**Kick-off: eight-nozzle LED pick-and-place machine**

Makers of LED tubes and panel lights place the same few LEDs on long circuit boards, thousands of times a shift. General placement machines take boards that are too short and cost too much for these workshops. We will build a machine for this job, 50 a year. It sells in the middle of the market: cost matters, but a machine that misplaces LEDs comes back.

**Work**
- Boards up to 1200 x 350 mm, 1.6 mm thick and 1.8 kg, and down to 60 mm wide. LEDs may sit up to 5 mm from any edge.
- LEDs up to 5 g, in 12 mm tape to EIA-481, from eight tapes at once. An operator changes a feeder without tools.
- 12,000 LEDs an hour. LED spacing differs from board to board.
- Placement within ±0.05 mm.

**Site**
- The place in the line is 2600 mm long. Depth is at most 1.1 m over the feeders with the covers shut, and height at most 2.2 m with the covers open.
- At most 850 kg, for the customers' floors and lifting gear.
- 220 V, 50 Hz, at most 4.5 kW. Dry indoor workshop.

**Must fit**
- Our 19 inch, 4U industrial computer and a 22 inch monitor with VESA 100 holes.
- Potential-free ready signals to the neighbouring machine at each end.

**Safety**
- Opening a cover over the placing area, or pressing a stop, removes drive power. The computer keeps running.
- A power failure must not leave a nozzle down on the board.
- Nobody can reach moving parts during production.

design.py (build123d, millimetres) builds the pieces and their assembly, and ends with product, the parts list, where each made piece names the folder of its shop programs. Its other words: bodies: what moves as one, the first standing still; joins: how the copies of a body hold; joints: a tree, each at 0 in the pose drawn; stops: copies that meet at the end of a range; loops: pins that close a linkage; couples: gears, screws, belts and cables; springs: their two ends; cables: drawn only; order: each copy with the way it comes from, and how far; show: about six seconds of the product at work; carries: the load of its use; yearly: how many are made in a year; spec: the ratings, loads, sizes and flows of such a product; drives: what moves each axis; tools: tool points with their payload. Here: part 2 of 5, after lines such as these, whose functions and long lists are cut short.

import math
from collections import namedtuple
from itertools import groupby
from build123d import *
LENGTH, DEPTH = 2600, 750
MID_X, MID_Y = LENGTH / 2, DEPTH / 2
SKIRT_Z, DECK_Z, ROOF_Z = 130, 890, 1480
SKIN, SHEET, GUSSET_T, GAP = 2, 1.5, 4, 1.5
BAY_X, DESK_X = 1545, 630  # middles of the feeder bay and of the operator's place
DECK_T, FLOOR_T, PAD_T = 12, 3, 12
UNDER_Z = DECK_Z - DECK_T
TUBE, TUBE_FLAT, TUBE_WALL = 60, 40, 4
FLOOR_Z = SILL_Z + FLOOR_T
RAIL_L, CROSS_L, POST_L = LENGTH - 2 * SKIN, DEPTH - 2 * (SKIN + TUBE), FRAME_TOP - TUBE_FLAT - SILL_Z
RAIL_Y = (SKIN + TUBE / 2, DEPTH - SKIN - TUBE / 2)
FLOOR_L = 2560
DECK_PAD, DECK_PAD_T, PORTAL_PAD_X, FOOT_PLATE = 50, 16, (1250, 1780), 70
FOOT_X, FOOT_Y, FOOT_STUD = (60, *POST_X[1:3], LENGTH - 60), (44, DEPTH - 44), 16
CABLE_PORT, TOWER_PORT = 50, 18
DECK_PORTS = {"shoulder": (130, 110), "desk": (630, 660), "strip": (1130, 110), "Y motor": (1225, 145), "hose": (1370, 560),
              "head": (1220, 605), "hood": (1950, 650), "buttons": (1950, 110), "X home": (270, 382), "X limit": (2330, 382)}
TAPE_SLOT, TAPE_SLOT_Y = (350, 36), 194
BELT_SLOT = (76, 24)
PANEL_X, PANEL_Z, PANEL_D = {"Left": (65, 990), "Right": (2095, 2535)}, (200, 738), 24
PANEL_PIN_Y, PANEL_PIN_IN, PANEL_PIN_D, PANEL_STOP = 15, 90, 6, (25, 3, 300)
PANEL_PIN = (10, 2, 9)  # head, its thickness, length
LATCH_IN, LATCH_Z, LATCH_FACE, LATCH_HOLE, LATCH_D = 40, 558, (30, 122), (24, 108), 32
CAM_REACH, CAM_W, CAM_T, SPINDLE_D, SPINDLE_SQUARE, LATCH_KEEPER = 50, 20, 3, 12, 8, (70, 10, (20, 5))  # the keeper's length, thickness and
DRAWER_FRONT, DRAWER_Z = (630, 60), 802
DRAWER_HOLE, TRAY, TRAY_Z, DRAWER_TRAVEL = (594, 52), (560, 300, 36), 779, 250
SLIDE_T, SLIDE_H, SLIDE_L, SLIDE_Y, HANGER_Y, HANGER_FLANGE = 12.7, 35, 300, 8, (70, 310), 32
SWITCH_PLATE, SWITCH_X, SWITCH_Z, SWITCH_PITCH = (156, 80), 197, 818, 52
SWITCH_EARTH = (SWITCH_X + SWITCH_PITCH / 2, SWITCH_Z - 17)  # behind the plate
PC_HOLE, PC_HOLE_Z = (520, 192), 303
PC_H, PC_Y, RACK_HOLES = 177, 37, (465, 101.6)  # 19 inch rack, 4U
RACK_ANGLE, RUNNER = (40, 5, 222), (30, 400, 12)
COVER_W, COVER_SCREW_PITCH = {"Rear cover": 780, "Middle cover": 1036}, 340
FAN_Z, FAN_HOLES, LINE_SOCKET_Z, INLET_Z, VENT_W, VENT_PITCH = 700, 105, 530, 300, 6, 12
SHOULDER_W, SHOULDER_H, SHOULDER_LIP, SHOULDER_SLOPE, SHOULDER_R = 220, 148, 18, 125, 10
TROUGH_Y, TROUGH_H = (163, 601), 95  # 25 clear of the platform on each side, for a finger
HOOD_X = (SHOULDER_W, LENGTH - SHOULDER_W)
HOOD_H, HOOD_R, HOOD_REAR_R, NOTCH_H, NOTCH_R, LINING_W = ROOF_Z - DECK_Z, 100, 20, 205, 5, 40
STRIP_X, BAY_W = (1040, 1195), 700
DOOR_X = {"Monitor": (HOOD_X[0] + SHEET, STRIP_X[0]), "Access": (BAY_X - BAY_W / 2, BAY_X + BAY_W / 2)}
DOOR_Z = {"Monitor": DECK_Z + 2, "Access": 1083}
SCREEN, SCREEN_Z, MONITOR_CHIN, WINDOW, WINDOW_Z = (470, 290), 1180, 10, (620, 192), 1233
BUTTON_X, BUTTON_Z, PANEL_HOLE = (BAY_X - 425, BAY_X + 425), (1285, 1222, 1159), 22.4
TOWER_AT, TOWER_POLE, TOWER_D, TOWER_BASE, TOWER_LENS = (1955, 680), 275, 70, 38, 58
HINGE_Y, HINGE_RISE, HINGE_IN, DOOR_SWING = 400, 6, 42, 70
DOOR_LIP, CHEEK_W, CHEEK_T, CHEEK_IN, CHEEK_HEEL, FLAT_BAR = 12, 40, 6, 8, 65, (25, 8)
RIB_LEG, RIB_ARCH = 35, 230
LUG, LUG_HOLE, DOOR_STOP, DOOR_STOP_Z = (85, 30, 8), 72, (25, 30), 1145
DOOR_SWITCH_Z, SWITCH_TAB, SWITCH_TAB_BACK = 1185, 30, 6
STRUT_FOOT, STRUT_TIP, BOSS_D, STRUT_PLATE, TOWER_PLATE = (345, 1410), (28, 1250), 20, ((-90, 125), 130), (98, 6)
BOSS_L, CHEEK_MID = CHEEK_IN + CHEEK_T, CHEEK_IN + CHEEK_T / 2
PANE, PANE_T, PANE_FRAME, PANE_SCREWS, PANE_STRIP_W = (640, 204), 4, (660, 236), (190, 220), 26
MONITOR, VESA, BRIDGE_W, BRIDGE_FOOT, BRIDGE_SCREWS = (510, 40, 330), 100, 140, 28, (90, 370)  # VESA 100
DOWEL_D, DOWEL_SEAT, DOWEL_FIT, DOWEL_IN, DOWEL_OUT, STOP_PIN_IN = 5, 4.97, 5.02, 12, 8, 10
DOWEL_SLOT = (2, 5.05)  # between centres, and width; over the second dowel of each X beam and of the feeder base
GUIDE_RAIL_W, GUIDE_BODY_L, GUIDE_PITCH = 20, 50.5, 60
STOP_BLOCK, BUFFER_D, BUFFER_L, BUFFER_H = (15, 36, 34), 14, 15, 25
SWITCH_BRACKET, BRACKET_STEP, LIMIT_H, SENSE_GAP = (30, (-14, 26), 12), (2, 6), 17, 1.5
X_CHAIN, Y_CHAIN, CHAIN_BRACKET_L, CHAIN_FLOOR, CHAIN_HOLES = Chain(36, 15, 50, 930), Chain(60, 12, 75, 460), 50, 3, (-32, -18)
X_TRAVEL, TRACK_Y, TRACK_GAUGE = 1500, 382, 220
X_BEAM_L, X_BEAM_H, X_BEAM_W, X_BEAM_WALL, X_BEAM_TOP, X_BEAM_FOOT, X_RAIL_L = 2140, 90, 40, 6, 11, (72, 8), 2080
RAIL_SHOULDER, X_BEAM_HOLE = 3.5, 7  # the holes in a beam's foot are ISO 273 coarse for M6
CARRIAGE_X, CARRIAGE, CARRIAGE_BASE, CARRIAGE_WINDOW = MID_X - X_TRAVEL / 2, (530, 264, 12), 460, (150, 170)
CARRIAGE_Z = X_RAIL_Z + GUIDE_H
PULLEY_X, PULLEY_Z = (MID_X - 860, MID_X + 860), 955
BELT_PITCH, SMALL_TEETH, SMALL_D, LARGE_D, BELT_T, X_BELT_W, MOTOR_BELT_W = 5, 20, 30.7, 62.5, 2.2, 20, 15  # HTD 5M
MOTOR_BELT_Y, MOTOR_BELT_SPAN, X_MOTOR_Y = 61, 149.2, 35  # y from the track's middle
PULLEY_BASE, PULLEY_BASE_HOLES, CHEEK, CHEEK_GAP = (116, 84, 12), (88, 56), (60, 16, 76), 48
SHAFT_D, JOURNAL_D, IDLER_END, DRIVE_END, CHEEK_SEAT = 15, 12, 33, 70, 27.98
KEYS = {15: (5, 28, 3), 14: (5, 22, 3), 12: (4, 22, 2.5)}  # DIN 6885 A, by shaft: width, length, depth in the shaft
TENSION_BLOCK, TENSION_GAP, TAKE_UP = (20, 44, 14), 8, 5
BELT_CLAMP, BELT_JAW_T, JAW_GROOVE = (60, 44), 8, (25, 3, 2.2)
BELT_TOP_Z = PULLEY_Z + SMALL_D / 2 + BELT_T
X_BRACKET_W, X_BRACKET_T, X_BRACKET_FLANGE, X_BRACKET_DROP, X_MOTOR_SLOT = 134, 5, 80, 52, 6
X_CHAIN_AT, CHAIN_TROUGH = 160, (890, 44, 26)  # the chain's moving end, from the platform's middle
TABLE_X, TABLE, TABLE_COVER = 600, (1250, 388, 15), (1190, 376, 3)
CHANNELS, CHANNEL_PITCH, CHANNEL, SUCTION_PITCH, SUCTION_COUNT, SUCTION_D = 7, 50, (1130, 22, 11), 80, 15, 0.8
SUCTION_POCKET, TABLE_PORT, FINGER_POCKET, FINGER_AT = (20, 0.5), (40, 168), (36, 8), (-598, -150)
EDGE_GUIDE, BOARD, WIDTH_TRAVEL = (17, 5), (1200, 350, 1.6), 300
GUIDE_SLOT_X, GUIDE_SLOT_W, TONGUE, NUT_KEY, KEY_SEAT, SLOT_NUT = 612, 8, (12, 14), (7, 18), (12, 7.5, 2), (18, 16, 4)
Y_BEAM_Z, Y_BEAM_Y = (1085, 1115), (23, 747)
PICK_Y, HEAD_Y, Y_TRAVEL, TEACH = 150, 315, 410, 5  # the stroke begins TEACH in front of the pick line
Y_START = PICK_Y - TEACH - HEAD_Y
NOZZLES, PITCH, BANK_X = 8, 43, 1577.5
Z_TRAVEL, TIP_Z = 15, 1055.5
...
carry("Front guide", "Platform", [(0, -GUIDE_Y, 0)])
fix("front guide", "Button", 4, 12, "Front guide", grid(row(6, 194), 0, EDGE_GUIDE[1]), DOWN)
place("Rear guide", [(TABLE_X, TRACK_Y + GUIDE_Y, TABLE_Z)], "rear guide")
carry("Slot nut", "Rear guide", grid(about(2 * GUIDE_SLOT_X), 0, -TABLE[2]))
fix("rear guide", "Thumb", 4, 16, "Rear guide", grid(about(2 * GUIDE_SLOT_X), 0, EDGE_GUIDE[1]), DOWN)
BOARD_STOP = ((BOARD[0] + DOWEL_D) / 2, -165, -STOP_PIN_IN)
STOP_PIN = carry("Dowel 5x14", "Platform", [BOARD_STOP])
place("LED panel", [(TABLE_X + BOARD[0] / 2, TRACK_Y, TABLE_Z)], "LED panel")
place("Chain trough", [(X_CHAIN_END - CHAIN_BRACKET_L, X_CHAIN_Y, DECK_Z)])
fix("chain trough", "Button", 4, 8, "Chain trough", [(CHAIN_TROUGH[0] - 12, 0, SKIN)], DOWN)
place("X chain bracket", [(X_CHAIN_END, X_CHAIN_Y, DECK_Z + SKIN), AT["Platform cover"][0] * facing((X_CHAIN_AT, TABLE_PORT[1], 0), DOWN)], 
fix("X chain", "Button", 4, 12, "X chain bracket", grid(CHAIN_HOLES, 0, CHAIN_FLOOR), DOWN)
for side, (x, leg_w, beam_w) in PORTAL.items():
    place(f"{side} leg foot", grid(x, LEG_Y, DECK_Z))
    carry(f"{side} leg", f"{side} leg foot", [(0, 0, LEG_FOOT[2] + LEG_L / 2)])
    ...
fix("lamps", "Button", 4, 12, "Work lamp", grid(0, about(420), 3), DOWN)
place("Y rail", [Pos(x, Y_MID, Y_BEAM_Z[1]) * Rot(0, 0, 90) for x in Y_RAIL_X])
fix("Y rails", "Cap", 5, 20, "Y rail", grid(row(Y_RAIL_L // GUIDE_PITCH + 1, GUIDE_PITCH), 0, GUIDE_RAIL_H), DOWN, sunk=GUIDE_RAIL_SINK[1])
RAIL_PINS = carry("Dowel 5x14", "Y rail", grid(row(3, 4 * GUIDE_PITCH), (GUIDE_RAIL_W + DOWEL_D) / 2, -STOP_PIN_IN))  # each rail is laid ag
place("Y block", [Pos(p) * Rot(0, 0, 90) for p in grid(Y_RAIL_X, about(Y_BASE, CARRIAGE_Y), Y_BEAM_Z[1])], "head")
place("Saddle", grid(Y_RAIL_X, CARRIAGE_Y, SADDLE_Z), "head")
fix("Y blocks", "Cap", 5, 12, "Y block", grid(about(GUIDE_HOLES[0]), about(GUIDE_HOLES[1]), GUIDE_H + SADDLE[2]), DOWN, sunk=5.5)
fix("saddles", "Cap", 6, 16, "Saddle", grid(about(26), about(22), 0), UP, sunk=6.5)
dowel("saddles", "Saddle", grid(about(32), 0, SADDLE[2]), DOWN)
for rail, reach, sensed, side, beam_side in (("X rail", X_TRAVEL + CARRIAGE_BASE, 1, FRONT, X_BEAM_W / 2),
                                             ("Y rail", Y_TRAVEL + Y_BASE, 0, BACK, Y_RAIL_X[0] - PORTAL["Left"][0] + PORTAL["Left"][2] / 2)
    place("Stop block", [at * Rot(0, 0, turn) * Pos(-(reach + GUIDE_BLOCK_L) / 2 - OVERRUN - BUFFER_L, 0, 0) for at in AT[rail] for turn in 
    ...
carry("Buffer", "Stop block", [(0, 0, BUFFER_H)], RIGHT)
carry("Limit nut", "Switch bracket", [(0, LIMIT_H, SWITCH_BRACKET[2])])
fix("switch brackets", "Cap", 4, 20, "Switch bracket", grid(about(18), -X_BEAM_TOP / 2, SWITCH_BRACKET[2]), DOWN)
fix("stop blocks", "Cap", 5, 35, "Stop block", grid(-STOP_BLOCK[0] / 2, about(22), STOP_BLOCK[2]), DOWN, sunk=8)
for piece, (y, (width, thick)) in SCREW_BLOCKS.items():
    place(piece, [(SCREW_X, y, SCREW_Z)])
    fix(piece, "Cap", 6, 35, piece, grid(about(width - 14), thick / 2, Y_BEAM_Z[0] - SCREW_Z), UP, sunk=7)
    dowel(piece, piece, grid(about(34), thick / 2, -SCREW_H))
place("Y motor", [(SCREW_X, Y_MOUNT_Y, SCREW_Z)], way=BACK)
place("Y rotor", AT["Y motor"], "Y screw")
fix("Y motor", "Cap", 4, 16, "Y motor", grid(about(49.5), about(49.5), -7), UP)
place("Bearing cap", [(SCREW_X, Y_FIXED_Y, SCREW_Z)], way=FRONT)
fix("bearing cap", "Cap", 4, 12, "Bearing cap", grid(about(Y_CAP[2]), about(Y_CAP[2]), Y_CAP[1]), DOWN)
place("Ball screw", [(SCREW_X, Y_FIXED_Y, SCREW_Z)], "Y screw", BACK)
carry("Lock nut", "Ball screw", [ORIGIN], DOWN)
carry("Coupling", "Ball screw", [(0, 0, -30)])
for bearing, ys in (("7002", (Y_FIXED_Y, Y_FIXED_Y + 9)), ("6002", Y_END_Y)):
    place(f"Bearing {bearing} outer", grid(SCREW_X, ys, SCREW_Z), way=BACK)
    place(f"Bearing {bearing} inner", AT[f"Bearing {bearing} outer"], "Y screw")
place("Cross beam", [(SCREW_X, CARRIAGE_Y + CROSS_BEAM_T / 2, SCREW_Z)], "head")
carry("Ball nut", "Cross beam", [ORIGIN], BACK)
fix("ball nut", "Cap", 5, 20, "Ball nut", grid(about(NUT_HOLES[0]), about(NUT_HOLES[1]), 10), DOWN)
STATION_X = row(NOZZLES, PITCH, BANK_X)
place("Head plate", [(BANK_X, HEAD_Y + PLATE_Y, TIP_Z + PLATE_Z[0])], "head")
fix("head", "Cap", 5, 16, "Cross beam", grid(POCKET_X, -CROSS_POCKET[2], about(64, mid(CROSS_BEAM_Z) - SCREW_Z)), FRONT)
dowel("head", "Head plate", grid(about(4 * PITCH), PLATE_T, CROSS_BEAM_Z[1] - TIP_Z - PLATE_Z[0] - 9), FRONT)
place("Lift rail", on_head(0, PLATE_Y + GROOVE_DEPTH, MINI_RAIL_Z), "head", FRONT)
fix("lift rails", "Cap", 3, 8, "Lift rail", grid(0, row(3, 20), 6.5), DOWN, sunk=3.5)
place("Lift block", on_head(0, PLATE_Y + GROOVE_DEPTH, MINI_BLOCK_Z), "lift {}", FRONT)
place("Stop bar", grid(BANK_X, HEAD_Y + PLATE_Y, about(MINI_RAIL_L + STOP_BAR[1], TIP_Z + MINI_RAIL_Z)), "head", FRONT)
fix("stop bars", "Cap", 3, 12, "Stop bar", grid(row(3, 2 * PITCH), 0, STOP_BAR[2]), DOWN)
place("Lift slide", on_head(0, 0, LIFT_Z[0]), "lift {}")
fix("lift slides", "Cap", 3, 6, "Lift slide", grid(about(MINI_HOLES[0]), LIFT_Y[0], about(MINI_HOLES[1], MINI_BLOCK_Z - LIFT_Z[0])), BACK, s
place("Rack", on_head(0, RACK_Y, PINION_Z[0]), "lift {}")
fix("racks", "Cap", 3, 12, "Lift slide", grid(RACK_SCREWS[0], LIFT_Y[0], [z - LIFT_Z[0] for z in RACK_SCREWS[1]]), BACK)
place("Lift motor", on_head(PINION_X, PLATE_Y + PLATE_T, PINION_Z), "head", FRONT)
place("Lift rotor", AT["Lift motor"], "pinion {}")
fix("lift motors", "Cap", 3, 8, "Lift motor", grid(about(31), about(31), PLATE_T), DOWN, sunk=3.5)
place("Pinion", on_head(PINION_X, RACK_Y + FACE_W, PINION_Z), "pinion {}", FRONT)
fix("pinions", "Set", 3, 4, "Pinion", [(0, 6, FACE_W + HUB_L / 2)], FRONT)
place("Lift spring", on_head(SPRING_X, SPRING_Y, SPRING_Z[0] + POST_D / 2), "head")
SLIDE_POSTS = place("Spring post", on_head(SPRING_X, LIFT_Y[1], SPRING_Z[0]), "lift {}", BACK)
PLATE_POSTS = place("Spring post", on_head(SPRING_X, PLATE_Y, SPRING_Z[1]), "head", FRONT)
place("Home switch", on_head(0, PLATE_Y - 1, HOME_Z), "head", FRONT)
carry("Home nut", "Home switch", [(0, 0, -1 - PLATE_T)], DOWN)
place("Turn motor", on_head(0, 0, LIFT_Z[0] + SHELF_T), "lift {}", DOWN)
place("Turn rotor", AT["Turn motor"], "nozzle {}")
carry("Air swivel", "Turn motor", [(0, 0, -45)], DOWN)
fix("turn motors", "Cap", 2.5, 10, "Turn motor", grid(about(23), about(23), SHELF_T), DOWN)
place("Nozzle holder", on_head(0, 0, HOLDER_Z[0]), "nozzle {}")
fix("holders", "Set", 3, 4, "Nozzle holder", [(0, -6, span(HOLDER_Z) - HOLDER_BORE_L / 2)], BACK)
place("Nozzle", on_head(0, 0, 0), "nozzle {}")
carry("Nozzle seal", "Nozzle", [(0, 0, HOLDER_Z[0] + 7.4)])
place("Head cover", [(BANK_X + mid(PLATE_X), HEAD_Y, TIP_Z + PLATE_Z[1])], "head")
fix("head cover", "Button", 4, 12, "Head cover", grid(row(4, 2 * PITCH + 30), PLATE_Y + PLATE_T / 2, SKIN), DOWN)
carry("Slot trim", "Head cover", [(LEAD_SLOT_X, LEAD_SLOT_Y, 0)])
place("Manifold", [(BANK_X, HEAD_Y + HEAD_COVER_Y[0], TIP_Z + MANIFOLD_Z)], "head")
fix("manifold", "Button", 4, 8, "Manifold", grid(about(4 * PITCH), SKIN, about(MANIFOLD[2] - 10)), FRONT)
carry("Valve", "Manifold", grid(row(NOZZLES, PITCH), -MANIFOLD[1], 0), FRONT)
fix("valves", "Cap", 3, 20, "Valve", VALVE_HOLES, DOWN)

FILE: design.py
carry("Vacuum filter", "Manifold", grid(row(NOZZLES, PITCH), RISER_Y, MANIFOLD[2] / 2))
carry("Pressure sensor", "Manifold", grid(row(NOZZLES, PITCH), RISER_Y, -MANIFOLD[2] / 2), DOWN)
for piece, gallery, s in (("Gallery plug", VACUUM, -1), ("Hose nipple", VACUUM, 1), ("Blow valve", BLOW, -1), ("Blow plug", BLOW, 1)):
    carry(piece, "Manifold", [(s * MANIFOLD[0] / 2, GALLERY_Y, gallery.z)], (s, 0, 0))
# One camera is in line with the nozzles. The other, in front of nozzle 2, sees a pick point and the far end of the longest board.
ARM_X = mid(STATION_X[:2])
place("Camera", [(BANK_X + CAMERA_X, HEAD_Y, TIP_Z + CAMERA_Z), Pos(ARM_X + (CAMERA_ARM[0] + CAMERA_W) / 2, HEAD_Y + FRONT_CAMERA_Y, TIP_Z + CAMERA_Z) * Rot(0, 0, 90)], "head")
carry("Ring light", "Camera", [(0, 0, -51)], DOWN)
place("Camera spacer", [AT["Camera"][0] * facing((0, CAMERA_W / 2, 0), BACK)], "head")
fix("camera", "Cap", 3, 25, "Camera spacer", grid(0, about(22), PLATE_Y + PLATE_T - CAMERA_W / 2), DOWN, sunk=4)
place("Camera arm", [(ARM_X, HEAD_Y + PLATE_Y, TIP_Z + CAMERA_Z)], "head")
fix("camera arm", "Cap", 4, 12, "Camera arm", grid(0, PLATE_T, about(22)), FRONT, sunk=4.5)
fix("front camera", "Cap", 3, 10, "Camera arm", grid(-CAMERA_ARM[0] / 2, FRONT_CAMERA_Y - PLATE_Y, about(22)), RIGHT, sunk=4)
place("Loop shelf", [(LOOP_X[0], mid(LOOP_Y), Y_BEAM_Z[0])])
fix("loop shelf", "Cap", 5, 10, "Loop shelf", grid(LOOP_FOOT - 10, about(span(LOOP_Y) - 60), -SKIN), UP)
place("Y chain bracket", [Pos(Y_CHAIN_X, HEAD_Y + Y_CHAIN_AT + y, z) * Rot(0, 0, 90) for y, z in ((Y_START + Y_TRAVEL / 2, LOOP_Z), (0, WING_Z))], ["frame", "head"])
fix("Y chain", "Button", 4, 8, "Y chain bracket", grid(CHAIN_HOLES, 0, CHAIN_FLOOR), DOWN)
nuts("Y chain", "Clinch nut M4", CHAIN_FLOOR + SKIN)

# Feeders
place("Feeder base", [(BANK_X, FEEDER_BASE_Y, DECK_Z)])
fix("feeder base", "Cap", 6, 16, "Feeder base", grid(about(6 * PITCH), (-20, 55), FEEDER_BASE[2]), DOWN, sunk=3)
dowel("feeder base", "Feeder base", grid(about(6 * PITCH), 20, 0))
place("Feeder arm", grid(STATION_X, PICK_Y, FEEDER_Z))
FEEDER_DOWELS = carry("Dowel 5x14", "Feeder arm", grid(0, FEEDER_DOWEL_Y, -FEEDER_BASE[2]))
fix("feeders", "Thumb", 6, 25, "Feeder arm", [(0, THUMB_Y, ARM_H)], DOWN)
carry("Feeder plug", "Feeder arm", [(*CONTACT_AT, 0)])  # meets its socket as the feeder is set down on its dowels
carry("Feeder socket", "Feeder plug", [ORIGIN], DOWN)
carry("Tape keeper", "Feeder arm", grid(0, KEEPER_Y, ARM_H))
fix("keepers", "Button", 3, 6, "Tape keeper", grid(about(21), 0, KEEPER[2]), DOWN)
carry("Feeder riser", "Feeder arm", [(0, 0, ARM_H)])
carry("Feeder body", "Feeder arm", [(0, 0, SPROCKET_Z)])
fix("feeder bodies", "Cap", 4, 50, "Feeder arm", FEEDER_SCREWS, UP, sunk=4.5)
carry("Keypad", "Feeder arm", [(0, FEEDER_Y[0], KEYPAD_Z)], FRONT)
carry("Tape cover", "Feeder arm", [(0, 0, FEEDER_H[1])])
fix("tape covers", "Button", 3, 6, "Tape cover", grid(13, (-26, 8), TAPE_COVER_T), DOWN)
carry("Feeder motor", "Feeder body", [ORIGIN], LEFT)
place("Feeder rotor", AT["Feeder motor"], "sprocket {}")
fix("feeder motors", "Button", 3, 6, "Feeder motor", grid(about(31), about(31), FEEDER_WALL), DOWN)
place("Sprocket", [at * Pos(0, 0, -SPROCKET_X) for at in AT["Feeder motor"]], "sprocket {}")
fix("sprockets", "Set", 3, 4, "Sprocket", [(0, -6, 10)], BACK)
carry("Spool pin", "Feeder body", [(SPOOL_X, *SPOOL_OFF)], LEFT)
place("Film spool", [at * Pos(0, 0, SPOOL_PLAY) for at in AT["Spool pin"]], "spool {}")
place("Spool belt", [at * Plane((CORD_X, 0, 0), x_dir=(0, *SPOOL_OFF), z_dir=LEFT).location for at in AT["Feeder body"]])
place("Tape chute", [(BANK_X, CHUTE_Y, UNDER_Z)])
fix("tape chute", "Cap", 5, 10, "Tape chute", grid(about(CHUTE_W + CHUTE_FLANGE[0] + 4), (20, CHUTE_FLANGE[1] - 20), -SKIN), UP)

# Electrics and vacuum
place("Chassis", [(CHASSIS_X, CHASSIS_Y, FLOOR_Z)])
fix("chassis foot", "Cap", 5, 8, "Chassis", grid(row(3, 380), 25, SKIN), DOWN)
nuts("chassis foot", "Clinch nut M5", SKIN + FLOOR_T)
fix("chassis top", "Cap", 5, 10, "Chassis", grid(row(3, 380), 25, UNDER_Z - FLOOR_Z - SKIN), UP)
for piece, z in (("DIN rail", DIN_Z), ("Wiring duct", DUCT_Z)):
    place(piece, [(CHASSIS_X, CHASSIS_Y, z)], way=FRONT)
    fix(piece, "Button", 4, 6, piece, grid(row(3, 380), 0, 1.5), DOWN)
    nuts(piece, "Clinch nut M4", 1.5 + SKIN)
for piece, (x, width, *_) in DIN_UNITS.items():
    place(piece, grid((x, x + width + 5) if piece == "Contactor" else x, CHASSIS_Y, DIN_Z), way=FRONT)
for piece, (x, _, height, _) in WALL_UNITS.items():
    place(piece, [(x, CHASSIS_Y, DRIVE_Z)], way=FRONT)
    fix(piece, "Button", 4, 8, piece, grid(0, about(height + 14), 3), DOWN)
    nuts(piece, "Clinch nut M4", 3 + SKIN)
place("Stepper board", [(620, CHASSIS_Y + SKIN - STANDOFF[1], DRIVE_Z)], way=FRONT)
place("IO board", grid(850, CHASSIS_Y + SKIN - STANDOFF[1], about(100, DRIVE_Z)), way=FRONT)
carry("Stepper board", "Head cover", grid(about(STEPPER_BOARD[0] + 4), STEPPER_Y, STANDOFF[1]))
carry("IO board", "Head cover", grid(about(IO_BOARD[0] + 4), IO_Y, STANDOFF[1]))
for piece, size in (("Stepper board", STEPPER_BOARD), ("IO board", IO_BOARD)):
    carry("Standoff", piece, board_holes(size, -STANDOFF[1]))
    fix(piece, "Button", 3, 6, piece, board_holes(size, BOARD_T), DOWN)
PUMP_HOLES = grid(about(200), about(150), 10)
for piece, at in (("Vacuum pump", PUMP_AT), ("Blower", BLOWER_AT)):
    place(piece, [(*at, FLOOR_Z)])
    fix(piece, "Cap", 5, 16, piece, PUMP_HOLES, DOWN)
    nuts(piece, "Clinch nut M5", 10 + FLOOR_T)
place("Mains gland", [(*GLAND_AT, FLOOR_Z)])
carry("Gland nut", "Mains gland", [(0, 0, -FLOOR_T)], DOWN)

# Earth points: a bare, tapped tab on the frame, on each panel, cover and door and on the switch plate, and a clinch nut in the electrical panel
EARTHED = [("Floor pan-1", (200, 400, FLOOR_Z), UP), *[(f"{side} panel-1", (xs[0] + 100, SHEET, 280), BACK) for side, xs in PANEL_X.items()],
           *[(copy, (fan.position.X, DEPTH - SKIN, 450), FRONT) for copy, fan in zip(("Rear cover-1", "Rear cover-2", "Middle cover-1"), AT["Fan"])],
           ("Hood roof-1", (DESK_X + 90, DEPTH - SHEET, 1000), FRONT),
           *[(copy, (xs[1] - 120, y, ROOF_Z - SHEET), DOWN) for door, xs in DOOR_X.items() for copy, y in zip((f"{door} door-1", "Hood roof-1"), about(160, HINGE_Y))],
           ("Switch plate-1", (SWITCH_EARTH[0], 0, SWITCH_EARTH[1]), BACK)]
for copy, point, way in EARTHED:
    place("Earth tab", [point], body_of(copy), way)
carry("Lock washer", "Earth tab", [(0, 0, EARTH_TAB[2])])
place("Lock washer", [(EARTH_AT[0], CHASSIS_Y, EARTH_AT[1])], way=FRONT)
NUTS["earth"] = place("Clinch nut M5", [(EARTH_AT[0], CHASSIS_Y + SKIN, EARTH_AT[1])], way=BACK)
carry("Earth lug", "Lock washer", [(0, 0, 0.6)])
fix("earth", "Cap", 5, 8, "Earth lug", [(0, 0, 1)], DOWN)


# ---------------------------------------------------------------- Features that many pieces share
CUT = Mode.SUBTRACT


def block(xs, ys, zs, mode=Mode.ADD):
    """A box between limits."""
    with Locations((mid(xs), mid(ys), mid(zs))):
        Box(span(xs), span(ys), span(zs), mode=mode)


def patch(us, vs, radius=0, mode=Mode.ADD):
    """A rectangle between limits, in a sketch."""
    with Locations((mid(us), mid(vs))):
        if radius:
            RectangleRounded(span(us), span(vs), radius, mode=mode)
        else:
            Rectangle(span(us), span(vs), mode=mode)


def plate(length, width, thick, radius=0):
    """A plate that stands on z = 0."""
    with BuildSketch() as outline:
        patch(about(length), about(width), radius)
    extrude(outline.sketch, thick)


def boss(d, length, starts=(ORIGIN,), way=UP, mode=Mode.ADD):
    """Cylinders from each start along way."""
    with Locations(*[facing(p, way) for p in starts]):
        Cylinder(d / 2, length, align=(Align.CENTER, Align.CENTER, Align.MIN), mode=mode)


def holes(d, depth, starts=(ORIGIN,), way=UP):
    boss(d, depth, starts, way, CUT)


def turned(*profile):
    """Revolves corners (diameter, z) about z."""
    with BuildSketch(Plane.XZ) as half:
        Polygon(*[(d / 2, z) for d, z in profile], align=None)
    revolve(half.sketch, Axis.Z)


def hexagon(flats, zs, mode=Mode.ADD):
    with BuildSketch(Plane.XY.offset(zs[0])) as outline:
        RegularPolygon(flats / 2, 6, major_radius=False)
    extrude(outline.sketch, span(zs), mode=mode)


def box_tube(plane, width, height, wall, length):
    """A cold-formed hollow section, centred on plane."""
    with BuildSketch(plane) as section:
        RectangleRounded(width, height, 2 * wall)
        RectangleRounded(width - 2 * wall, height - 2 * wall, wall, mode=CUT)
    extrude(section.sketch, length / 2, both=True)


def rounded(plane, corners):
    """A sketch through corners (u, v) or (u, v, radius)."""
    if sum(a[0] * b[1] - a[1] * b[0] for a, b in zip(corners, corners[1:] + corners[:1])) < 0:
        corners = corners[::-1]
    with BuildSketch(plane) as outline:
        Polygon(*[c[:2] for c in corners], align=None)
        for u, v, radius in (c for c in corners if len(c) == 3):
            fillet(outline.vertices().sort_by_distance((u, v, 0))[0], radius)
    return outline.sketch


def folded(plane, corners, thick, limits):
    """Folded sheet between limits along the plane's normal. The metal lies to the right of the corners;
    a third number is that bend's inside radius, which is otherwise one thickness."""
    ways = [(Vector(b[:2]) - Vector(a[:2])).normalized() for a, b in zip(corners, corners[1:])]
    near, far = [], []
    for corner, before, after in zip(corners, ways[:1] + ways, ways + ways[-1:]):
        across = Vector(corner[:2]) + Vector(before.Y + after.Y, -before.X - after.X) * (thick / (1 + before.dot(after)))
        inside, turn = corner[2] if len(corner) == 3 else thick, before.cross(after).Z
        radii = [[inside + thick], [inside]] if turn < -1e-6 else [[inside], [inside + thick]] if turn > 1e-6 else [[], []]
        near.append((*corner[:2], *radii[0]))
        far.append((across.X, across.Y, *radii[1]))
    extrude(rounded(plane.offset(limits[0]), near + far[::-1]), span(limits), dir=plane.z_dir)


def seen_from(piece, places, reach):
    """Those of the places that come within reach of the piece being built, in its own coordinates, for all of its copies."""
    room, found = BuildPart._get_context().part.bounding_box(), {}
    for at in (own.inverse() * other for own in AT[piece] for other in places):
        ends = [tuple(at.position), tuple((at * Pos(0, 0, -reach)).position)]
        if all(min(a, b) < high + 0.01 and max(a, b) > low - 0.01 for a, b, low, high in zip(*ends, room.min, room.max)):
            found[tuple(round(v, 2) for v in at.position)] = at
    return list(found.values())


def sink(places, d, zs):
    """Cuts a round hole between two heights of each place."""
    with Locations(*[at * Pos(0, 0, mid(zs)) for at in places]):
        Cylinder(d / 2, span(zs), mode=CUT)


def clearance_holes(piece, *fixings, d=None, counterbore=None):
    """Clearance holes, counterbored where the heads are sunk, for sets of screws that pass through the piece; ISO 273 medium unless d is given."""
    for screws in (FIXINGS[name] for name in fixings):
        places, thread = seen_from(piece, screws.places, screws.length), METRIC[screws.size]
        sink(places, d or thread.clearance, (-screws.length, 0))
        if screws.sunk:
            sink(places, counterbore or math.ceil(thread.head + 0.5), (0, screws.sunk))


def tapped_holes(piece, *fixings, through=0, travel=0):
    """Tapped holes for sets of screws: blind, or running on by "through" past the screws' tips. An adjusting screw goes in further by its travel."""
    for screws in (FIXINGS[name] for name in fixings):
        places, pitch = seen_from(piece, screws.places, screws.length), METRIC[screws.size].pitch
        depth = screws.length + travel + (through or math.ceil(2 * pitch))
        sink(places, screws.size, (-depth, 0))
        if not through:
            sink(places, screws.size - pitch, (-depth - math.ceil(3 * pitch), 0))


def dowel_faces(piece, names):
    return seen_from(piece, [where(copy) * Pos(0, 0, DOWEL_IN) for name in names for copy in DOWELS[name]], 0)


def dowel_seats(piece, *names):
    """The holes that sets of dowels are pressed into."""
    sink(dowel_faces(piece, names), DOWEL_SEAT, (-DOWEL_IN, 0))


def dowel_holes(piece, *names, through=0):
    """The holes that slip over sets of dowels."""
    sink(dowel_faces(piece, names), DOWEL_FIT, (0, DOWEL_OUT + 1 + through))

def dowel_hole_and_slot(piece, name):
    """Over two dowels in line along x: a hole that locates the piece, and a slot that only clocks it."""
    locating, clocking = dowel_faces(piece, [name])
    sink([locating], DOWEL_FIT, (0, DOWEL_OUT + 1))
    with BuildSketch(Plane(clocking)) as slot:
        SlotCenterToCenter(*DOWEL_SLOT)
    extrude(slot.sketch, DOWEL_OUT + 1, mode=CUT)


def mounting_holes(piece, d, *others):
    """A hole of diameter d through the sheet wherever copies of other pieces sit in it."""
    places = [at * Pos(0, 0, 4) for other in others for at in AT[other]]
    sink(seen_from(piece, places, 8), d, (-8, 0))


CLINCH = {3: (4.2, 6.3, 1.5), 4: (5.4, 7.9, 2), 5: (6.4, 8.7, 2)}  # hole, body, height


def clinch_holes(piece, *sizes):
    for size in sizes:
        sink(seen_from(piece, AT[f"Clinch nut M{size}"], 1), CLINCH[size][0], (-FLOOR_T, 0))


def keyway(bore, belt_w, z):
    """Cuts a shaft for the key of a pulley whose belt runs at z."""
    width, length, depth = KEYS[bore]
    with BuildSketch(Plane(facing(Vector(key_seat(bore, belt_w)) + (0, 0, z), RIGHT))) as slot:
        SlotOverall(length, width, rotation=90)
    extrude(slot.sketch, depth, mode=CUT)


# ---------------------------------------------------------------- Frame and base
def make_front_sill():
    with BuildPart() as sill:
        box_tube(Plane.YZ, TUBE, TUBE, TUBE_WALL, RAIL_L)
        holes(FOOT_STUD + 2, 2 * TUBE_WALL, grid([x - MID_X for x in FOOT_X], FOOT_Y[0] - RAIL_Y[0], -TUBE / 2))
        sink(seen_from("Front sill", AT["Panel pin"], 12), PANEL_PIN_D + 1, (-12, 0))
    return sill.part


def make_rear_sill():
    with BuildPart() as sill:
        box_tube(Plane.YZ, TUBE, TUBE, TUBE_WALL, RAIL_L)
        holes(FOOT_STUD + 2, 2 * TUBE_WALL, grid([x - MID_X for x in FOOT_X], FOOT_Y[1] - RAIL_Y[1], -TUBE / 2))
        tapped_holes("Rear sill", *COVER_W, through=1)
    return sill.part


def make_front_top_rail():
    with BuildPart() as rail:
        box_tube(Plane.YZ, TUBE, TUBE_FLAT, TUBE_WALL, RAIL_L)
        sink(seen_from("Front top rail", FIXINGS["switch plate"].places, 6), 8, (-10, 0))  # room for two clinch nuts
    return rail.part


def make_rear_top_rail():
    with BuildPart() as rail:
        box_tube(Plane.YZ, TUBE, TUBE_FLAT, TUBE_WALL, RAIL_L)
        tapped_holes("Rear top rail", *COVER_W, through=1)
    return rail.part


def make_post():
    with BuildPart() as post:
        box_tube(Plane.XY, TUBE_FLAT, TUBE, TUBE_WALL, POST_L)
    return post.part


def make_cross_tube():
    with BuildPart() as tube:
        box_tube(Plane.XZ, TUBE_FLAT, TUBE, TUBE_WALL, CROSS_L)
    return tube.part


def make_foot_plate():
    with BuildPart() as pad:
        plate(FOOT_PLATE, FOOT_PLATE, PAD_T, 5)
        holes(FOOT_STUD, PAD_T)
    return pad.part


def make_deck_pad():
    with BuildPart() as pad:
        plate(DECK_PAD, DECK_PAD, DECK_PAD_T, 6)
        tapped_holes("Deck pad", "deck", through=DECK_PAD_T)
    return pad.part


def make_floor_pan():
    with BuildPart() as pan:
        plate(FLOOR_L, CROSS_L - 2 * TUBE_WALL, FLOOR_T, 5)
        clinch_holes("Floor pan", 5)
        mounting_holes("Floor pan", 25.4, "Mains gland")
    return pan.part


def make_deck():
    with BuildPart() as deck:
        with BuildSketch():
            patch((SKIN + 1, LENGTH - SKIN - 1), (SKIN + 1, DEPTH - SKIN - 1), 5)
            with Locations(*DECK_PORTS.values()):
                Circle(CABLE_PORT / 2, mode=CUT)
            patch(about(TAPE_SLOT[0], BANK_X + 8), about(TAPE_SLOT[1], TAPE_SLOT_Y), 8, CUT)
            patch(about(BELT_SLOT[0], PULLEY_X[1]), about(BELT_SLOT[1], TRACK_Y + MOTOR_BELT_Y), 4, CUT)
        extrude(amount=-DECK_T)
        clearance_holes("Deck", "deck", "lugs")
        holes(CONTACT_D + 2, DECK_T, [(at.position.X, at.position.Y, 0) for at in AT["Feeder socket"]], DOWN)
        sink(seen_from("Deck", FIXINGS["feeders"].places, 25), METRIC[6].clearance, (-25 - DECK_T, 0))  # room for the thumb screws' tips
        tapped_holes("Deck", "X beams", "pulley bases", "tension block", "X motor bracket", "Left legs", "Right legs", "feeder base",
                     "hangers", "tape chute", "chassis top", "X chain", "chain trough", through=DECK_T)
        dowel_seats("Deck", "X beams", "Left legs", "Right legs", "feeder base")
    return deck.part


def make_front_skin():
    with BuildPart() as skin:
        with BuildSketch(Plane.XZ.shift_origin((0, 0, -SKIRT_Z))):
            patch((0, LENGTH), (SKIRT_Z, DECK_Z))
            for xs in PANEL_X.values():
                patch(xs, PANEL_Z, 1, CUT)
            patch(about(DRAWER_HOLE[0], DESK_X), about(DRAWER_HOLE[1], DRAWER_Z), 1, CUT)
            patch(about(PC_HOLE[0], BAY_X), about(PC_HOLE[1], PC_HOLE_Z), 1, CUT)
            patch(about(SWITCH_PLATE[0] - 14, SWITCH_X), about(SWITCH_PLATE[1] / 2, SWITCH_Z), 5, CUT)
            patch(*[about(size + 8, at) for size, at in zip(EARTH_TAB, SWITCH_EARTH)], 5, CUT)  # for the switch plate's earth tab
        extrude(amount=-SKIN)
        clinch_holes("Front skin", 3)
    return skin.part


def make_end_skin():
    with BuildPart() as skin:
        block((0, SKIN), (SKIN, DEPTH - SKIN), (0, DECK_Z - SKIRT_Z))
    return skin.part


def rear_cover(piece, *mouths):
    with BuildPart() as cover:
        with BuildSketch(Plane.XZ):
            patch(about(COVER_W[piece]), (0, DECK_Z - SKIRT_Z))
            for mouth in mouths:
                patch(*mouth, 5, CUT)
            with Locations(*[(0, z - SKIRT_Z) for z in row(8, VENT_PITCH, FAN_Z)]):
                SlotOverall(FAN_HOLES - 15, VENT_W, mode=CUT)
            with Locations(*[(x, z - SKIRT_Z) for x in row(3, 200) for z in row(6, VENT_PITCH, INLET_Z)]):
                SlotOverall(FAN_HOLES + 15, VENT_W, mode=CUT)
        extrude(amount=SKIN)
        clearance_holes(piece, piece, "fans")
        if piece == "Rear cover":
            mounting_holes(piece, 16.4, "Line socket")
    return cover.part


def make_rear_cover():
    return rear_cover("Rear cover")


def make_middle_cover():
    return rear_cover("Middle cover", (about(CHUTE_W, BANK_X - MID_X), [z - SKIRT_Z for z in CHUTE_MOUTH]))


def lower_panel(side):
    """A lift-out tray: two pins stand in the sill and two latches draw it against its stop."""
    half_w, half_h, relief = span(PANEL_X[side]) / 2 - GAP, span(PANEL_Z) / 2 - GAP, 2 * SHEET + 0.5
    with BuildPart() as panel:
        folded(Plane.XY, [(half_w, PANEL_D), (half_w, 0), (-half_w, 0), (-half_w, PANEL_D)], SHEET, about(2 * (half_h - relief)))
        folded(Plane.YZ, [(PANEL_D, -half_h), (0, -half_h), (0, half_h), (PANEL_D, half_h)], SHEET, about(2 * (half_w - relief)))
        for x in about(span(PANEL_X[side]) - 2 * LATCH_IN):
            block(about(LATCH_HOLE[0] + 0.4, x), (0, SHEET), about(LATCH_HOLE[1] + 0.4, LATCH_Z - mid(PANEL_Z)), CUT)
        mounting_holes(f"{side} panel", PANEL_PIN_D + 0.2, "Panel pin")
    return panel.part


def make_left_panel():
    return lower_panel("Left")


def make_right_panel():
    return lower_panel("Right")


def make_panel_pin():
    head, head_t, length = PANEL_PIN
    with BuildPart() as pin:
        turned((0, -length), (PANEL_PIN_D - 2, -length), (PANEL_PIN_D, 1 - length), (PANEL_PIN_D, 0), (head, 0), (head, head_t), (0, head_t))
    return pin.part


def make_panel_stop():
    leg, wall, length = PANEL_STOP
    with BuildPart() as angle:
        block(about(length), (0, leg), (0, leg))
        block(about(length), (wall, leg), (wall, leg), CUT)
    return angle.part


def make_latch_cam():  # turns behind the panel's flange
    with BuildPart() as cam:
        with BuildSketch():
            patch((-CAM_W / 2, CAM_REACH), about(CAM_W), 5)
            Rectangle(SPINDLE_SQUARE + 0.2, SPINDLE_SQUARE + 0.2, mode=CUT)
        extrude(amount=CAM_T)
    return cam.part


def make_latch_keeper():  # stands on the back of the front skin; the cam climbs a ramp onto it
    length, thick, (run, rise) = LATCH_KEEPER
    side = [(length / 2, SKIN - LATCH_D), (length / 2, -rise), (length / 2 - run, 0)]
    with BuildPart() as keeper:
        extrude(rounded(Plane.YZ, side + [(-y, z) for y, z in side[::-1]]), thick)
    return keeper.part


def make_computer_reveal():  # lines the computer's recess above and below
    with BuildPart() as reveal:
        block(about(PC_HOLE[0]), (0, PC_Y - SKIN), (0, SKIN))
    return reveal.part


def make_rack_angle():
    leg, wall, length = RACK_ANGLE
    with BuildPart() as angle:
        block((0, leg), (0, leg), about(length))
        block((wall, leg), (wall, leg), about(length), CUT)
        tapped_holes("Rack angle", "computer", through=1)
    return angle.part


def make_computer_runner():
    with BuildPart() as runner:
        plate(*RUNNER)
    return runner.part

def make_switch_plate():
    with BuildPart() as cover:
        with BuildSketch(Plane.XZ):
            RectangleRounded(*SWITCH_PLATE, 2)
        extrude(amount=-SKIN)
        mounting_holes("Switch plate", PANEL_HOLE, "Main switch", "USB socket")
        clearance_holes("Switch plate", "switch plate")
    return cover.part


def make_drawer_front():
    with BuildPart() as front:
        with BuildSketch(Plane.XZ):
            RectangleRounded(*DRAWER_FRONT, 2)
        extrude(amount=-SKIN)
        clearance_holes("Drawer front", "drawer handle")
    return front.part


def make_drawer_tray():
    (width, depth, height), relief = TRAY, 2 * SHEET + 0.5
    with BuildPart() as tray:
        folded(Plane.XZ, [(width / 2, height), (width / 2, 0), (-width / 2, 0), (-width / 2, height)], SHEET, (relief - depth, 0))
        folded(Plane.YZ, [(depth, height / 2), (depth, 0), (0, 0)], SHEET, about(width - 2 * relief))
        clearance_holes("Drawer tray", "slide runners")
    return tray.part


def make_drawer_hanger():
    with BuildPart() as hanger:
        folded(Plane.XZ, [(0, TRAY_Z - UNDER_Z), (0, 0), (HANGER_FLANGE, 0)], SKIN, about(span(HANGER_Y)))
        clearance_holes("Drawer hanger", "hangers", "slide channels")
    return hanger.part


def make_chassis():  # the electrical panel
    height = UNDER_Z - FLOOR_Z
    with BuildPart() as chassis:
        folded(Plane.YZ, [(CHASSIS_FLANGE, 0), (0, 0), (0, height), (CHASSIS_FLANGE, height)], SKIN, about(CHASSIS_W))
        clearance_holes("Chassis", "chassis foot", "chassis top")
        clinch_holes("Chassis", 4, 5)
        mounting_holes("Chassis", STANDOFF[0], "Standoff")
    return chassis.part


def make_tape_chute():  # leads the spent tape out through the rear cover
    (flange, hung), half, lip = CHUTE_FLANGE, CHUTE_W / 2, 10
    slope = Plane(Pos(0, 0, -CHUTE_DROP) * Rot(90 - CHUTE_SLOPE, 0, 0))
    top, end = (tuple(slope.from_local_coords((0, lip, -along)))[1:] for along in (0, CHUTE_L))
    with BuildPart() as chute:
        folded(slope, [(-half, lip), (-half, 0), (half, 0), (half, lip)], SKIN, (-CHUTE_L, 0))
        for x in (-half - SKIN, half):
            extrude(rounded(Plane.YZ.offset(x), [(0, -lip), (hung, -lip), (end[0], end[1] + span(CHUTE_MOUTH)), end, top]), SKIN, dir=RIGHT)
        folded(Plane.XZ, [(-half - flange, 0), (-half, 0), (-half, -lip)], SKIN, (-hung, 0))
        folded(Plane.XZ, [(half, -lip), (half, 0), (half + flange, 0)], SKIN, (-hung, 0))
        clearance_holes("Tape chute", "tape chute")
    return chute.part


# ---------------------------------------------------------------- Shoulders and hood
def shoulder_line(grow=0):
    """The shoulder's outline from front to rear, with inside bend radii; grow turns them into the outer face's."""
    front, rear = TROUGH_Y
    return [(0, 0), (0, SHOULDER_LIP, SKIN + grow), (SHOULDER_SLOPE, SHOULDER_H, SHOULDER_R + grow), (front, SHOULDER_H, SKIN + grow), (front, TROUGH_H, SKIN),
            (rear, TROUGH_H, SKIN), (rear, SHOULDER_H, SKIN + grow), (DEPTH, SHOULDER_H, SHOULDER_R + grow), (DEPTH, 0)]


def make_shoulder_end():
    with BuildPart() as end:
        extrude(rounded(Plane.YZ, shoulder_line(SKIN)), SKIN)
    return end.part


def make_right_shoulder():
    with BuildPart() as shoulder:
        folded(Plane.YZ, shoulder_line(), SKIN, (0, SHOULDER_W - SKIN))
    return shoulder.part


def make_left_shoulder():
    with BuildPart() as shoulder:
        folded(Plane.YZ, shoulder_line(), SKIN, (0, SHOULDER_W - SKIN))
        mounting_holes("Left shoulder", PANEL_HOLE, "Selector", "Jog button")
    return shoulder.part


def make_lug():  # holds hood and shoulders to the deck
    with BuildPart() as lug:
        block((0, LUG[0]), about(LUG[1]), (0, LUG[2]))
        tapped_holes("Lug", "lugs", through=1)
    return lug.part


def hood_wall(inset, opening, height):
    """The hood's cross-section, less an opening from the deck up."""
    front, rear, foot = inset, DEPTH - inset, -HOOD_H
    return rounded(Plane.YZ, [(front, foot), (front, -inset, HOOD_R - inset), (rear, -inset, HOOD_REAR_R - inset), (rear, foot),
                              (opening[1], foot), (opening[1], foot + height, NOTCH_R), (opening[0], foot + height, NOTCH_R), (opening[0], foot)])


def make_hood_end():
    with BuildPart() as end:
        extrude(hood_wall(0, TROUGH_Y, NOTCH_H), SHEET)
    return end.part


def make_notch_lining():  # a smooth mouth for the platform in each end of the hood
    (front, rear), foot = TROUGH_Y, TROUGH_H - 15
    with BuildPart() as lining:
        folded(Plane.YZ, [(rear, foot), (rear, NOTCH_H, NOTCH_R), (front, NOTCH_H, NOTCH_R), (front, foot)], SHEET, about(LINING_W))
    return lining.part


def make_hood_rib():
    with BuildPart() as rib:
        extrude(hood_wall(SHEET, (RIB_LEG, DEPTH - RIB_LEG), RIB_ARCH), SHEET)
    return rib.part


def make_hood_roof():
    with BuildPart() as roof:
        folded(Plane.YZ, [(HINGE_Y + 1 - DEPTH, 0), (0, 0, HOOD_REAR_R - SHEET), (0, -HOOD_H)], SHEET, about(span(HOOD_X) - 2 * SHEET))
        clearance_holes("Hood roof", "fixed leaves", "tower")
        mounting_holes("Hood roof", TOWER_PORT, "Tower pole")
    return roof.part


def fixed_cover(piece, xs):
    with BuildPart() as cover:
        folded(Plane.YZ, [(0, -HOOD_H), (0, 0, HOOD_R - SHEET), (HINGE_Y + 1, 0)], SHEET, about(span(xs)))
        mounting_holes(piece, PANEL_HOLE, "Green button", "Red button", "Emergency stop")
    return cover.part


def make_button_strip():
    return fixed_cover("Button strip", STRIP_X)


def make_right_hood():
    return fixed_cover("Right hood", RIGHT_HOOD_X)


def hood_door(door, opening, x, z):
    foot = DOOR_Z[door] - ROOF_Z
    with BuildPart() as skin:
        folded(Plane.YZ, [(DOOR_LIP, foot), (0, foot), (0, 0, HOOD_R - SHEET), (HINGE_Y - 1, 0)], SHEET, about(span(DOOR_X[door]) - 2 * GAP))
        with BuildSketch(Plane.XZ):
            patch(about(opening[0], x - mid(DOOR_X[door])), about(opening[1], z - ROOF_Z), 2)
        extrude(amount=-SHEET, mode=CUT)
        clearance_holes(f"{door} door", "door leaves", f"{door} handle")
    return skin.part


def make_monitor_door():
    return hood_door("Monitor", SCREEN, DESK_X, SCREEN_Z)


def make_access_door():
    return hood_door("Access", WINDOW, BAY_X, WINDOW_Z)


def door_cheek(door):
    """Stiffens a door's side and carries its strut's pin; its heel ends the swing"""
    foot, inner, rear, heel = DOOR_Z[door] - ROOF_Z + 4, SHEET + CHEEK_W, HINGE_Y - 3, HINGE_Y + CHEEK_HEEL
    with BuildPart() as cheek:
        extrude(rounded(Plane.YZ, [(SHEET, foot), (SHEET, -SHEET, HOOD_R - SHEET), (rear, -SHEET), (rear, -DOOR_LIP, 3),
                                   (heel, -DOOR_LIP, 5), (heel, -inner, 5), (inner, -inner, HOOD_R - inner), (inner, foot, 5)]), CHEEK_T)
        holes(6, CHEEK_T, [(0, STRUT_TIP[0], STRUT_TIP[1] - ROOF_Z)], RIGHT)
    return cheek.part


def make_monitor_cheek():
    return door_cheek("Monitor")


def make_access_cheek():
    return door_cheek("Access")


def hinge_bar(door, kind):
    """Carries the hinges, from cheek to cheek of a door or from wall to wall under the roof"""
    inset, screws = {"hinge": (BOSS_L, "door leaves"), "roof": (GUSSET_T, "fixed leaves")}[kind]
    with BuildPart() as bar:
        plate(span(DOOR_X[door]) - 2 * inset, *FLAT_BAR)
        tapped_holes(f"{door} {kind} bar", screws, through=FLAT_BAR[1])
    return bar.part


def make_monitor_hinge_bar():
    return hinge_bar("Monitor", "hinge")


def make_monitor_roof_bar():
    return hinge_bar("Monitor", "roof")


def make_access_hinge_bar():
    return hinge_bar("Access", "hinge")


def make_access_roof_bar():
    return hinge_bar("Access", "roof")


def make_strut_plate():  # spreads a strut's thrust over the hood's wall
    with BuildPart() as doubler:
        with BuildSketch():
            patch(STRUT_PLATE[0], about(STRUT_PLATE[1]), 8)
            Circle(BOSS_D / 2, mode=CUT)
        extrude(amount=GUSSET_T)
    return doubler.part


def make_tower_plate():  # takes a knock on the tower into the hood's rib
    with BuildPart() as doubler:
        plate(2 * (TOWER_AT[0] - DOOR_X["Access"][1] - SHEET), *TOWER_PLATE)
        holes(TOWER_PORT, TOWER_PLATE[1])
        tapped_holes("Tower plate", "tower", through=1)
    return doubler.part


def make_earth_tab():
    with BuildPart() as tab:
        plate(*EARTH_TAB, 4)
        holes(5, EARTH_TAB[2])
    return tab.part


def make_strut_boss():
    with BuildPart() as stud:
        turned((6, 0), (BOSS_D, 0), (BOSS_D, BOSS_L - 1), (BOSS_D - 2, BOSS_L), (6, BOSS_L))
    return stud.part


def make_door_stop():
    with BuildPart() as stop:
        plate(*DOOR_STOP, GUSSET_T)
    return stop.part


def make_switch_tab():
    with BuildPart() as tab:
        plate(2 * CHEEK_MID, SWITCH_TAB, GUSSET_T)
        holes(8.5, GUSSET_T)
    return tab.part


def make_window():
    with BuildPart() as pane:
        plate(*PANE, PANE_T, 4)
    return pane.part


def make_window_frame():  # leaves the pane room to grow
    with BuildPart() as frame:
        with BuildSketch():
            RectangleRounded(*PANE_FRAME, 5)
            RectangleRounded(PANE[0] + 0.8, PANE[1] + 0.4, 2, mode=CUT)
        extrude(amount=PANE_T)
        tapped_holes("Window frame", "window", through=1)
    return frame.part


def make_window_strip():
    with BuildPart() as strip:
        plate(PANE[0], PANE_STRIP_W, SHEET, 3)
        clearance_holes("Window strip", "window")
    return strip.part


def make_monitor_bar():
    with BuildPart() as bar:
        plate(BRIDGE_W, *FLAT_BAR)
        tapped_holes("Monitor bar", "bridge", through=FLAT_BAR[1])
    return bar.part


def make_monitor_bridge():  # VESA 100
    half, depth = MONITOR[2] / 2 + 3, MONITOR[1]
    rim = half + BRIDGE_FOOT
    with BuildPart() as bridge:
        folded(Plane.YZ, [(FLAT_BAR[1], -rim), (FLAT_BAR[1], -half), (depth, -half), (depth, half), (FLAT_BAR[1], half), (FLAT_BAR[1], rim)], SKIN, about(BRIDGE_W))
        clearance_holes("Monitor bridge", "monitor", "bridge")
    return bridge.part


# ---------------------------------------------------------------- X axis and platform
def x_beam_section():
    bore, (foot_w, foot_t) = X_BEAM_W - 2 * X_BEAM_WALL, X_BEAM_FOOT
    with BuildSketch(Plane.YZ) as section:
        patch(about(foot_w), (0, foot_t), 1)
        patch(about(X_BEAM_W), (0, X_BEAM_H + RAIL_SHOULDER), 1)
        patch(about(bore), (foot_t, X_BEAM_H - X_BEAM_TOP), 0.5, CUT)
        with Locations(*[(y, z) for y in about(X_BEAM_W) for z in row(3, 20, X_BEAM_H / 2)]):
            Rectangle(3, 6, mode=CUT)
    return section.sketch


def make_x_beam():
    """The rail's seat and the shoulder that it is laid against are milled in one set-up."""
    seat = (X_BEAM_H, X_BEAM_H + RAIL_SHOULDER)
    with BuildPart() as beam:
        extrude(x_beam_section(), X_BEAM_L / 2, both=True)
        block(about(X_BEAM_L), (-GUIDE_RAIL_W / 2, X_BEAM_W / 2), seat, CUT)
        for x in about(X_BEAM_L):
            block(about(X_BEAM_L - X_RAIL_L, x), about(X_BEAM_W), seat, CUT)
        clearance_holes("X beam", "X beams", d=X_BEAM_HOLE)
        dowel_hole_and_slot("X beam", "X beams")
        tapped_holes("X beam", "X rails", "stop blocks", through=4)
        tapped_holes("X beam", "switch brackets")
    return beam.part


def make_stop_block():  # takes a buffer
    thick, width, height = STOP_BLOCK
    with BuildPart() as stop:
        block((-thick, 0), about(width), (0, height))
        holes(8, thick, [(0, 0, BUFFER_H)], LEFT)
        clearance_holes("Stop block", "stop blocks")
    return stop.part


def make_switch_bracket():  # stepped back from the passing block
    (width, (low, top), thick), (step, relief) = SWITCH_BRACKET, BRACKET_STEP
    with BuildPart() as bracket:
        block(about(width), (low, top), (0, thick))
        block(about(width), (step, top), (0, relief), CUT)
        holes(8, thick, [(0, LIMIT_H, 0)])
        clearance_holes("Switch bracket", "switch brackets")
    return bracket.part


def make_chain_trough():  # guides the platform's energy chain behind the rear beam
    length, width, height = CHAIN_TROUGH
    with BuildPart() as trough:
        folded(Plane.YZ, [(width / 2, height), (width / 2, 0), (-width / 2, 0), (-width / 2, height)], SKIN, (0, length))
        clearance_holes("Chain trough", "X chain", "chain trough")
    return trough.part


def make_x_carriage():
    with BuildPart() as carriage:
        with BuildSketch():
            RectangleRounded(*CARRIAGE[:2], 8)
            with GridLocations(CARRIAGE[0] / 2 - 5, 0, 2, 1):
                RectangleRounded(*CARRIAGE_WINDOW, 15, mode=CUT)
        extrude(amount=CARRIAGE[2])
        clearance_holes("X carriage", "X blocks", "belt clamp")
        tapped_holes("X carriage", "platform", through=5)
    return carriage.part


def make_pulley_base():  # slotted, to tension the belt
    with BuildPart() as base:
        with BuildSketch():
            RectangleRounded(*PULLEY_BASE[:2], 4)
            with GridLocations(*PULLEY_BASE_HOLES, 2, 2):
                SlotCenterToCenter(2 * TAKE_UP, METRIC[6].clearance, mode=CUT)
        extrude(amount=PULLEY_BASE[2])
        clearance_holes("Pulley base", "cheeks")
        tapped_holes("Pulley base", "tensioner", travel=TAKE_UP)
    return base.part


def make_pulley_cheek():  # N7 seat for a 6001 bearing
    width, thick, height = CHEEK
    foot = DECK_Z + PULLEY_BASE[2] - PULLEY_Z
    with BuildPart() as cheek:
        block(about(width), (0, thick), (foot, foot + height))
        chamfer(cheek.edges().filter_by(Axis.Y).group_by(Axis.Z)[-1], 10)
        holes(CHEEK_SEAT, 8, way=BACK)
        holes(24, thick, way=BACK)
        chamfer(cheek.edges().filter_by(GeomType.CIRCLE).sort_by(Axis.Y)[0], 0.5)
        tapped_holes("Pulley cheek", "cheeks")
    return cheek.part


def pulley_shaft(end, pulleys):
    """Two k5 journals for 6001 bearings, and a keyway for each pulley"""
    seat, start = CHEEK_GAP / 2, -IDLER_END
    with BuildPart() as shaft:
        turned((0, start), (JOURNAL_D - 1, start), (JOURNAL_D, start + 0.5), (JOURNAL_D, -seat), (SHAFT_D, -seat), (SHAFT_D, seat),
               (JOURNAL_D, seat), (JOURNAL_D, end - 0.5), (JOURNAL_D - 1, end), (0, end))
        for pulley in pulleys:
            keyway(*pulley)
    return shaft.part


SHAFT_PULLEYS = [(SHAFT_D, X_BELT_W, 0), (JOURNAL_D, MOTOR_BELT_W, MOTOR_BELT_Y)]


def make_idler_shaft():
    return pulley_shaft(IDLER_END, SHAFT_PULLEYS[:1])


def make_drive_shaft():
    return pulley_shaft(DRIVE_END, SHAFT_PULLEYS)


def make_tension_block():
    with BuildPart() as anchor:
        plate(*TENSION_BLOCK)
        clearance_holes("Tension block", "tension block", "tensioner")
    return anchor.part


def make_x_motor_bracket():  # NEMA 34 face, slotted to tension the belt
    top = UNDER_Z - X_MOTOR_Z
    with BuildPart() as bracket:
        folded(Plane.YZ, [(X_BRACKET_T - X_BRACKET_FLANGE, top), (X_BRACKET_T, top), (X_BRACKET_T, -X_BRACKET_DROP)], X_BRACKET_T, about(X_BRACKET_W))
        with BuildSketch(Plane.XZ):
            SlotCenterToCenter(X_MOTOR_SLOT, 73.4, rotation=90)
            with GridLocations(69.6, 69.6, 2, 2):
                SlotCenterToCenter(X_MOTOR_SLOT, METRIC[5].clearance, rotation=90)
        extrude(amount=-X_BRACKET_T, mode=CUT)
        clearance_holes("X motor bracket", "X motor bracket")
    return bracket.part


def make_belt_clamp():
    with BuildPart() as clamp:
        plate(*BELT_CLAMP, CARRIAGE_Z - BELT_TOP_Z)
        clearance_holes("Belt clamp", "belt jaw")
        tapped_holes("Belt clamp", "belt clamp")
    return clamp.part


def make_belt_jaw():  # grooved for HTD 5M teeth
    with BuildPart() as jaw:
        plate(*BELT_CLAMP, BELT_JAW_T, 3)
        with BuildSketch(Plane.XY.offset(BELT_JAW_T)):
            with GridLocations(BELT_PITCH, 0, 11, 1):
                SlotOverall(*JAW_GROOVE[:2], rotation=90)
        extrude(amount=-JAW_GROOVE[2], mode=CUT)
        tapped_holes("Belt jaw", "belt jaw", through=2)
    return jaw.part


def make_platform():
    """Each shallow pocket sucks through a fine hole, so that those which a narrow board leaves open cost little vacuum."""
    length, width, thick = TABLE
    rows = row(CHANNELS, CHANNEL_PITCH)
    with BuildPart() as platform:
        with BuildSketch():
            RectangleRounded(length, width, 4)
            with Locations(*[(x, GUIDE_Y - WIDTH_TRAVEL / 2) for x in about(2 * GUIDE_SLOT_X)]):
                SlotOverall(WIDTH_TRAVEL + TONGUE[0], GUIDE_SLOT_W, rotation=90, mode=CUT)
        extrude(amount=-thick)
        with BuildSketch(Plane.XY.offset(-thick)):  # vacuum channels
            with Locations(*[(0, y) for y in rows]):
                SlotCenterToCenter(*CHANNEL[:2])
            with Locations((TABLE_PORT[0], (rows[0] + TABLE_PORT[1]) / 2)):
                SlotCenterToCenter(TABLE_PORT[1] - rows[0], CHANNEL[1], rotation=90)
        extrude(amount=CHANNEL[2], mode=CUT)
        for d, depth in (SUCTION_POCKET, (SUCTION_D, thick)):
            holes(d, depth, grid(row(SUCTION_COUNT, SUCTION_PITCH), rows, 0), DOWN)
        holes(*FINGER_POCKET, [(*FINGER_AT, 0)], DOWN)  # a finger gets under the board's end
        holes(DOWEL_SEAT, STOP_PIN_IN, [BOARD_STOP])
        holes(DOWEL_D - 0.2, thick, [BOARD_STOP], DOWN)
        clearance_holes("Platform", "platform")
        tapped_holes("Platform", "platform cover", "front guide", "X chain")
    return platform.part


def make_platform_cover():  # shuts the channels on a film of sealant
    with BuildPart() as cover:
        plate(*TABLE_COVER, 4)
        holes(16.3, TABLE_COVER[2], [(*TABLE_PORT, 0)])
        clearance_holes("Platform cover", "platform cover", "platform", "X chain")
    return cover.part


def make_front_guide():
    with BuildPart() as guide:
        plate(TABLE[0], *EDGE_GUIDE)
        clearance_holes("Front guide", "front guide")
    return guide.part


def make_rear_guide():
    """It floats on the slot nuts' square keys and may run 4 degrees askew, so that it does not wedge their tongues."""
    with BuildPart() as guide:
        with BuildSketch():
            Rectangle(TABLE[0], EDGE_GUIDE[0])
            with GridLocations(2 * GUIDE_SLOT_X, 0, 2, 1):
                RectangleRounded(*KEY_SEAT, mode=CUT)
        extrude(amount=EDGE_GUIDE[1])
    return guide.part
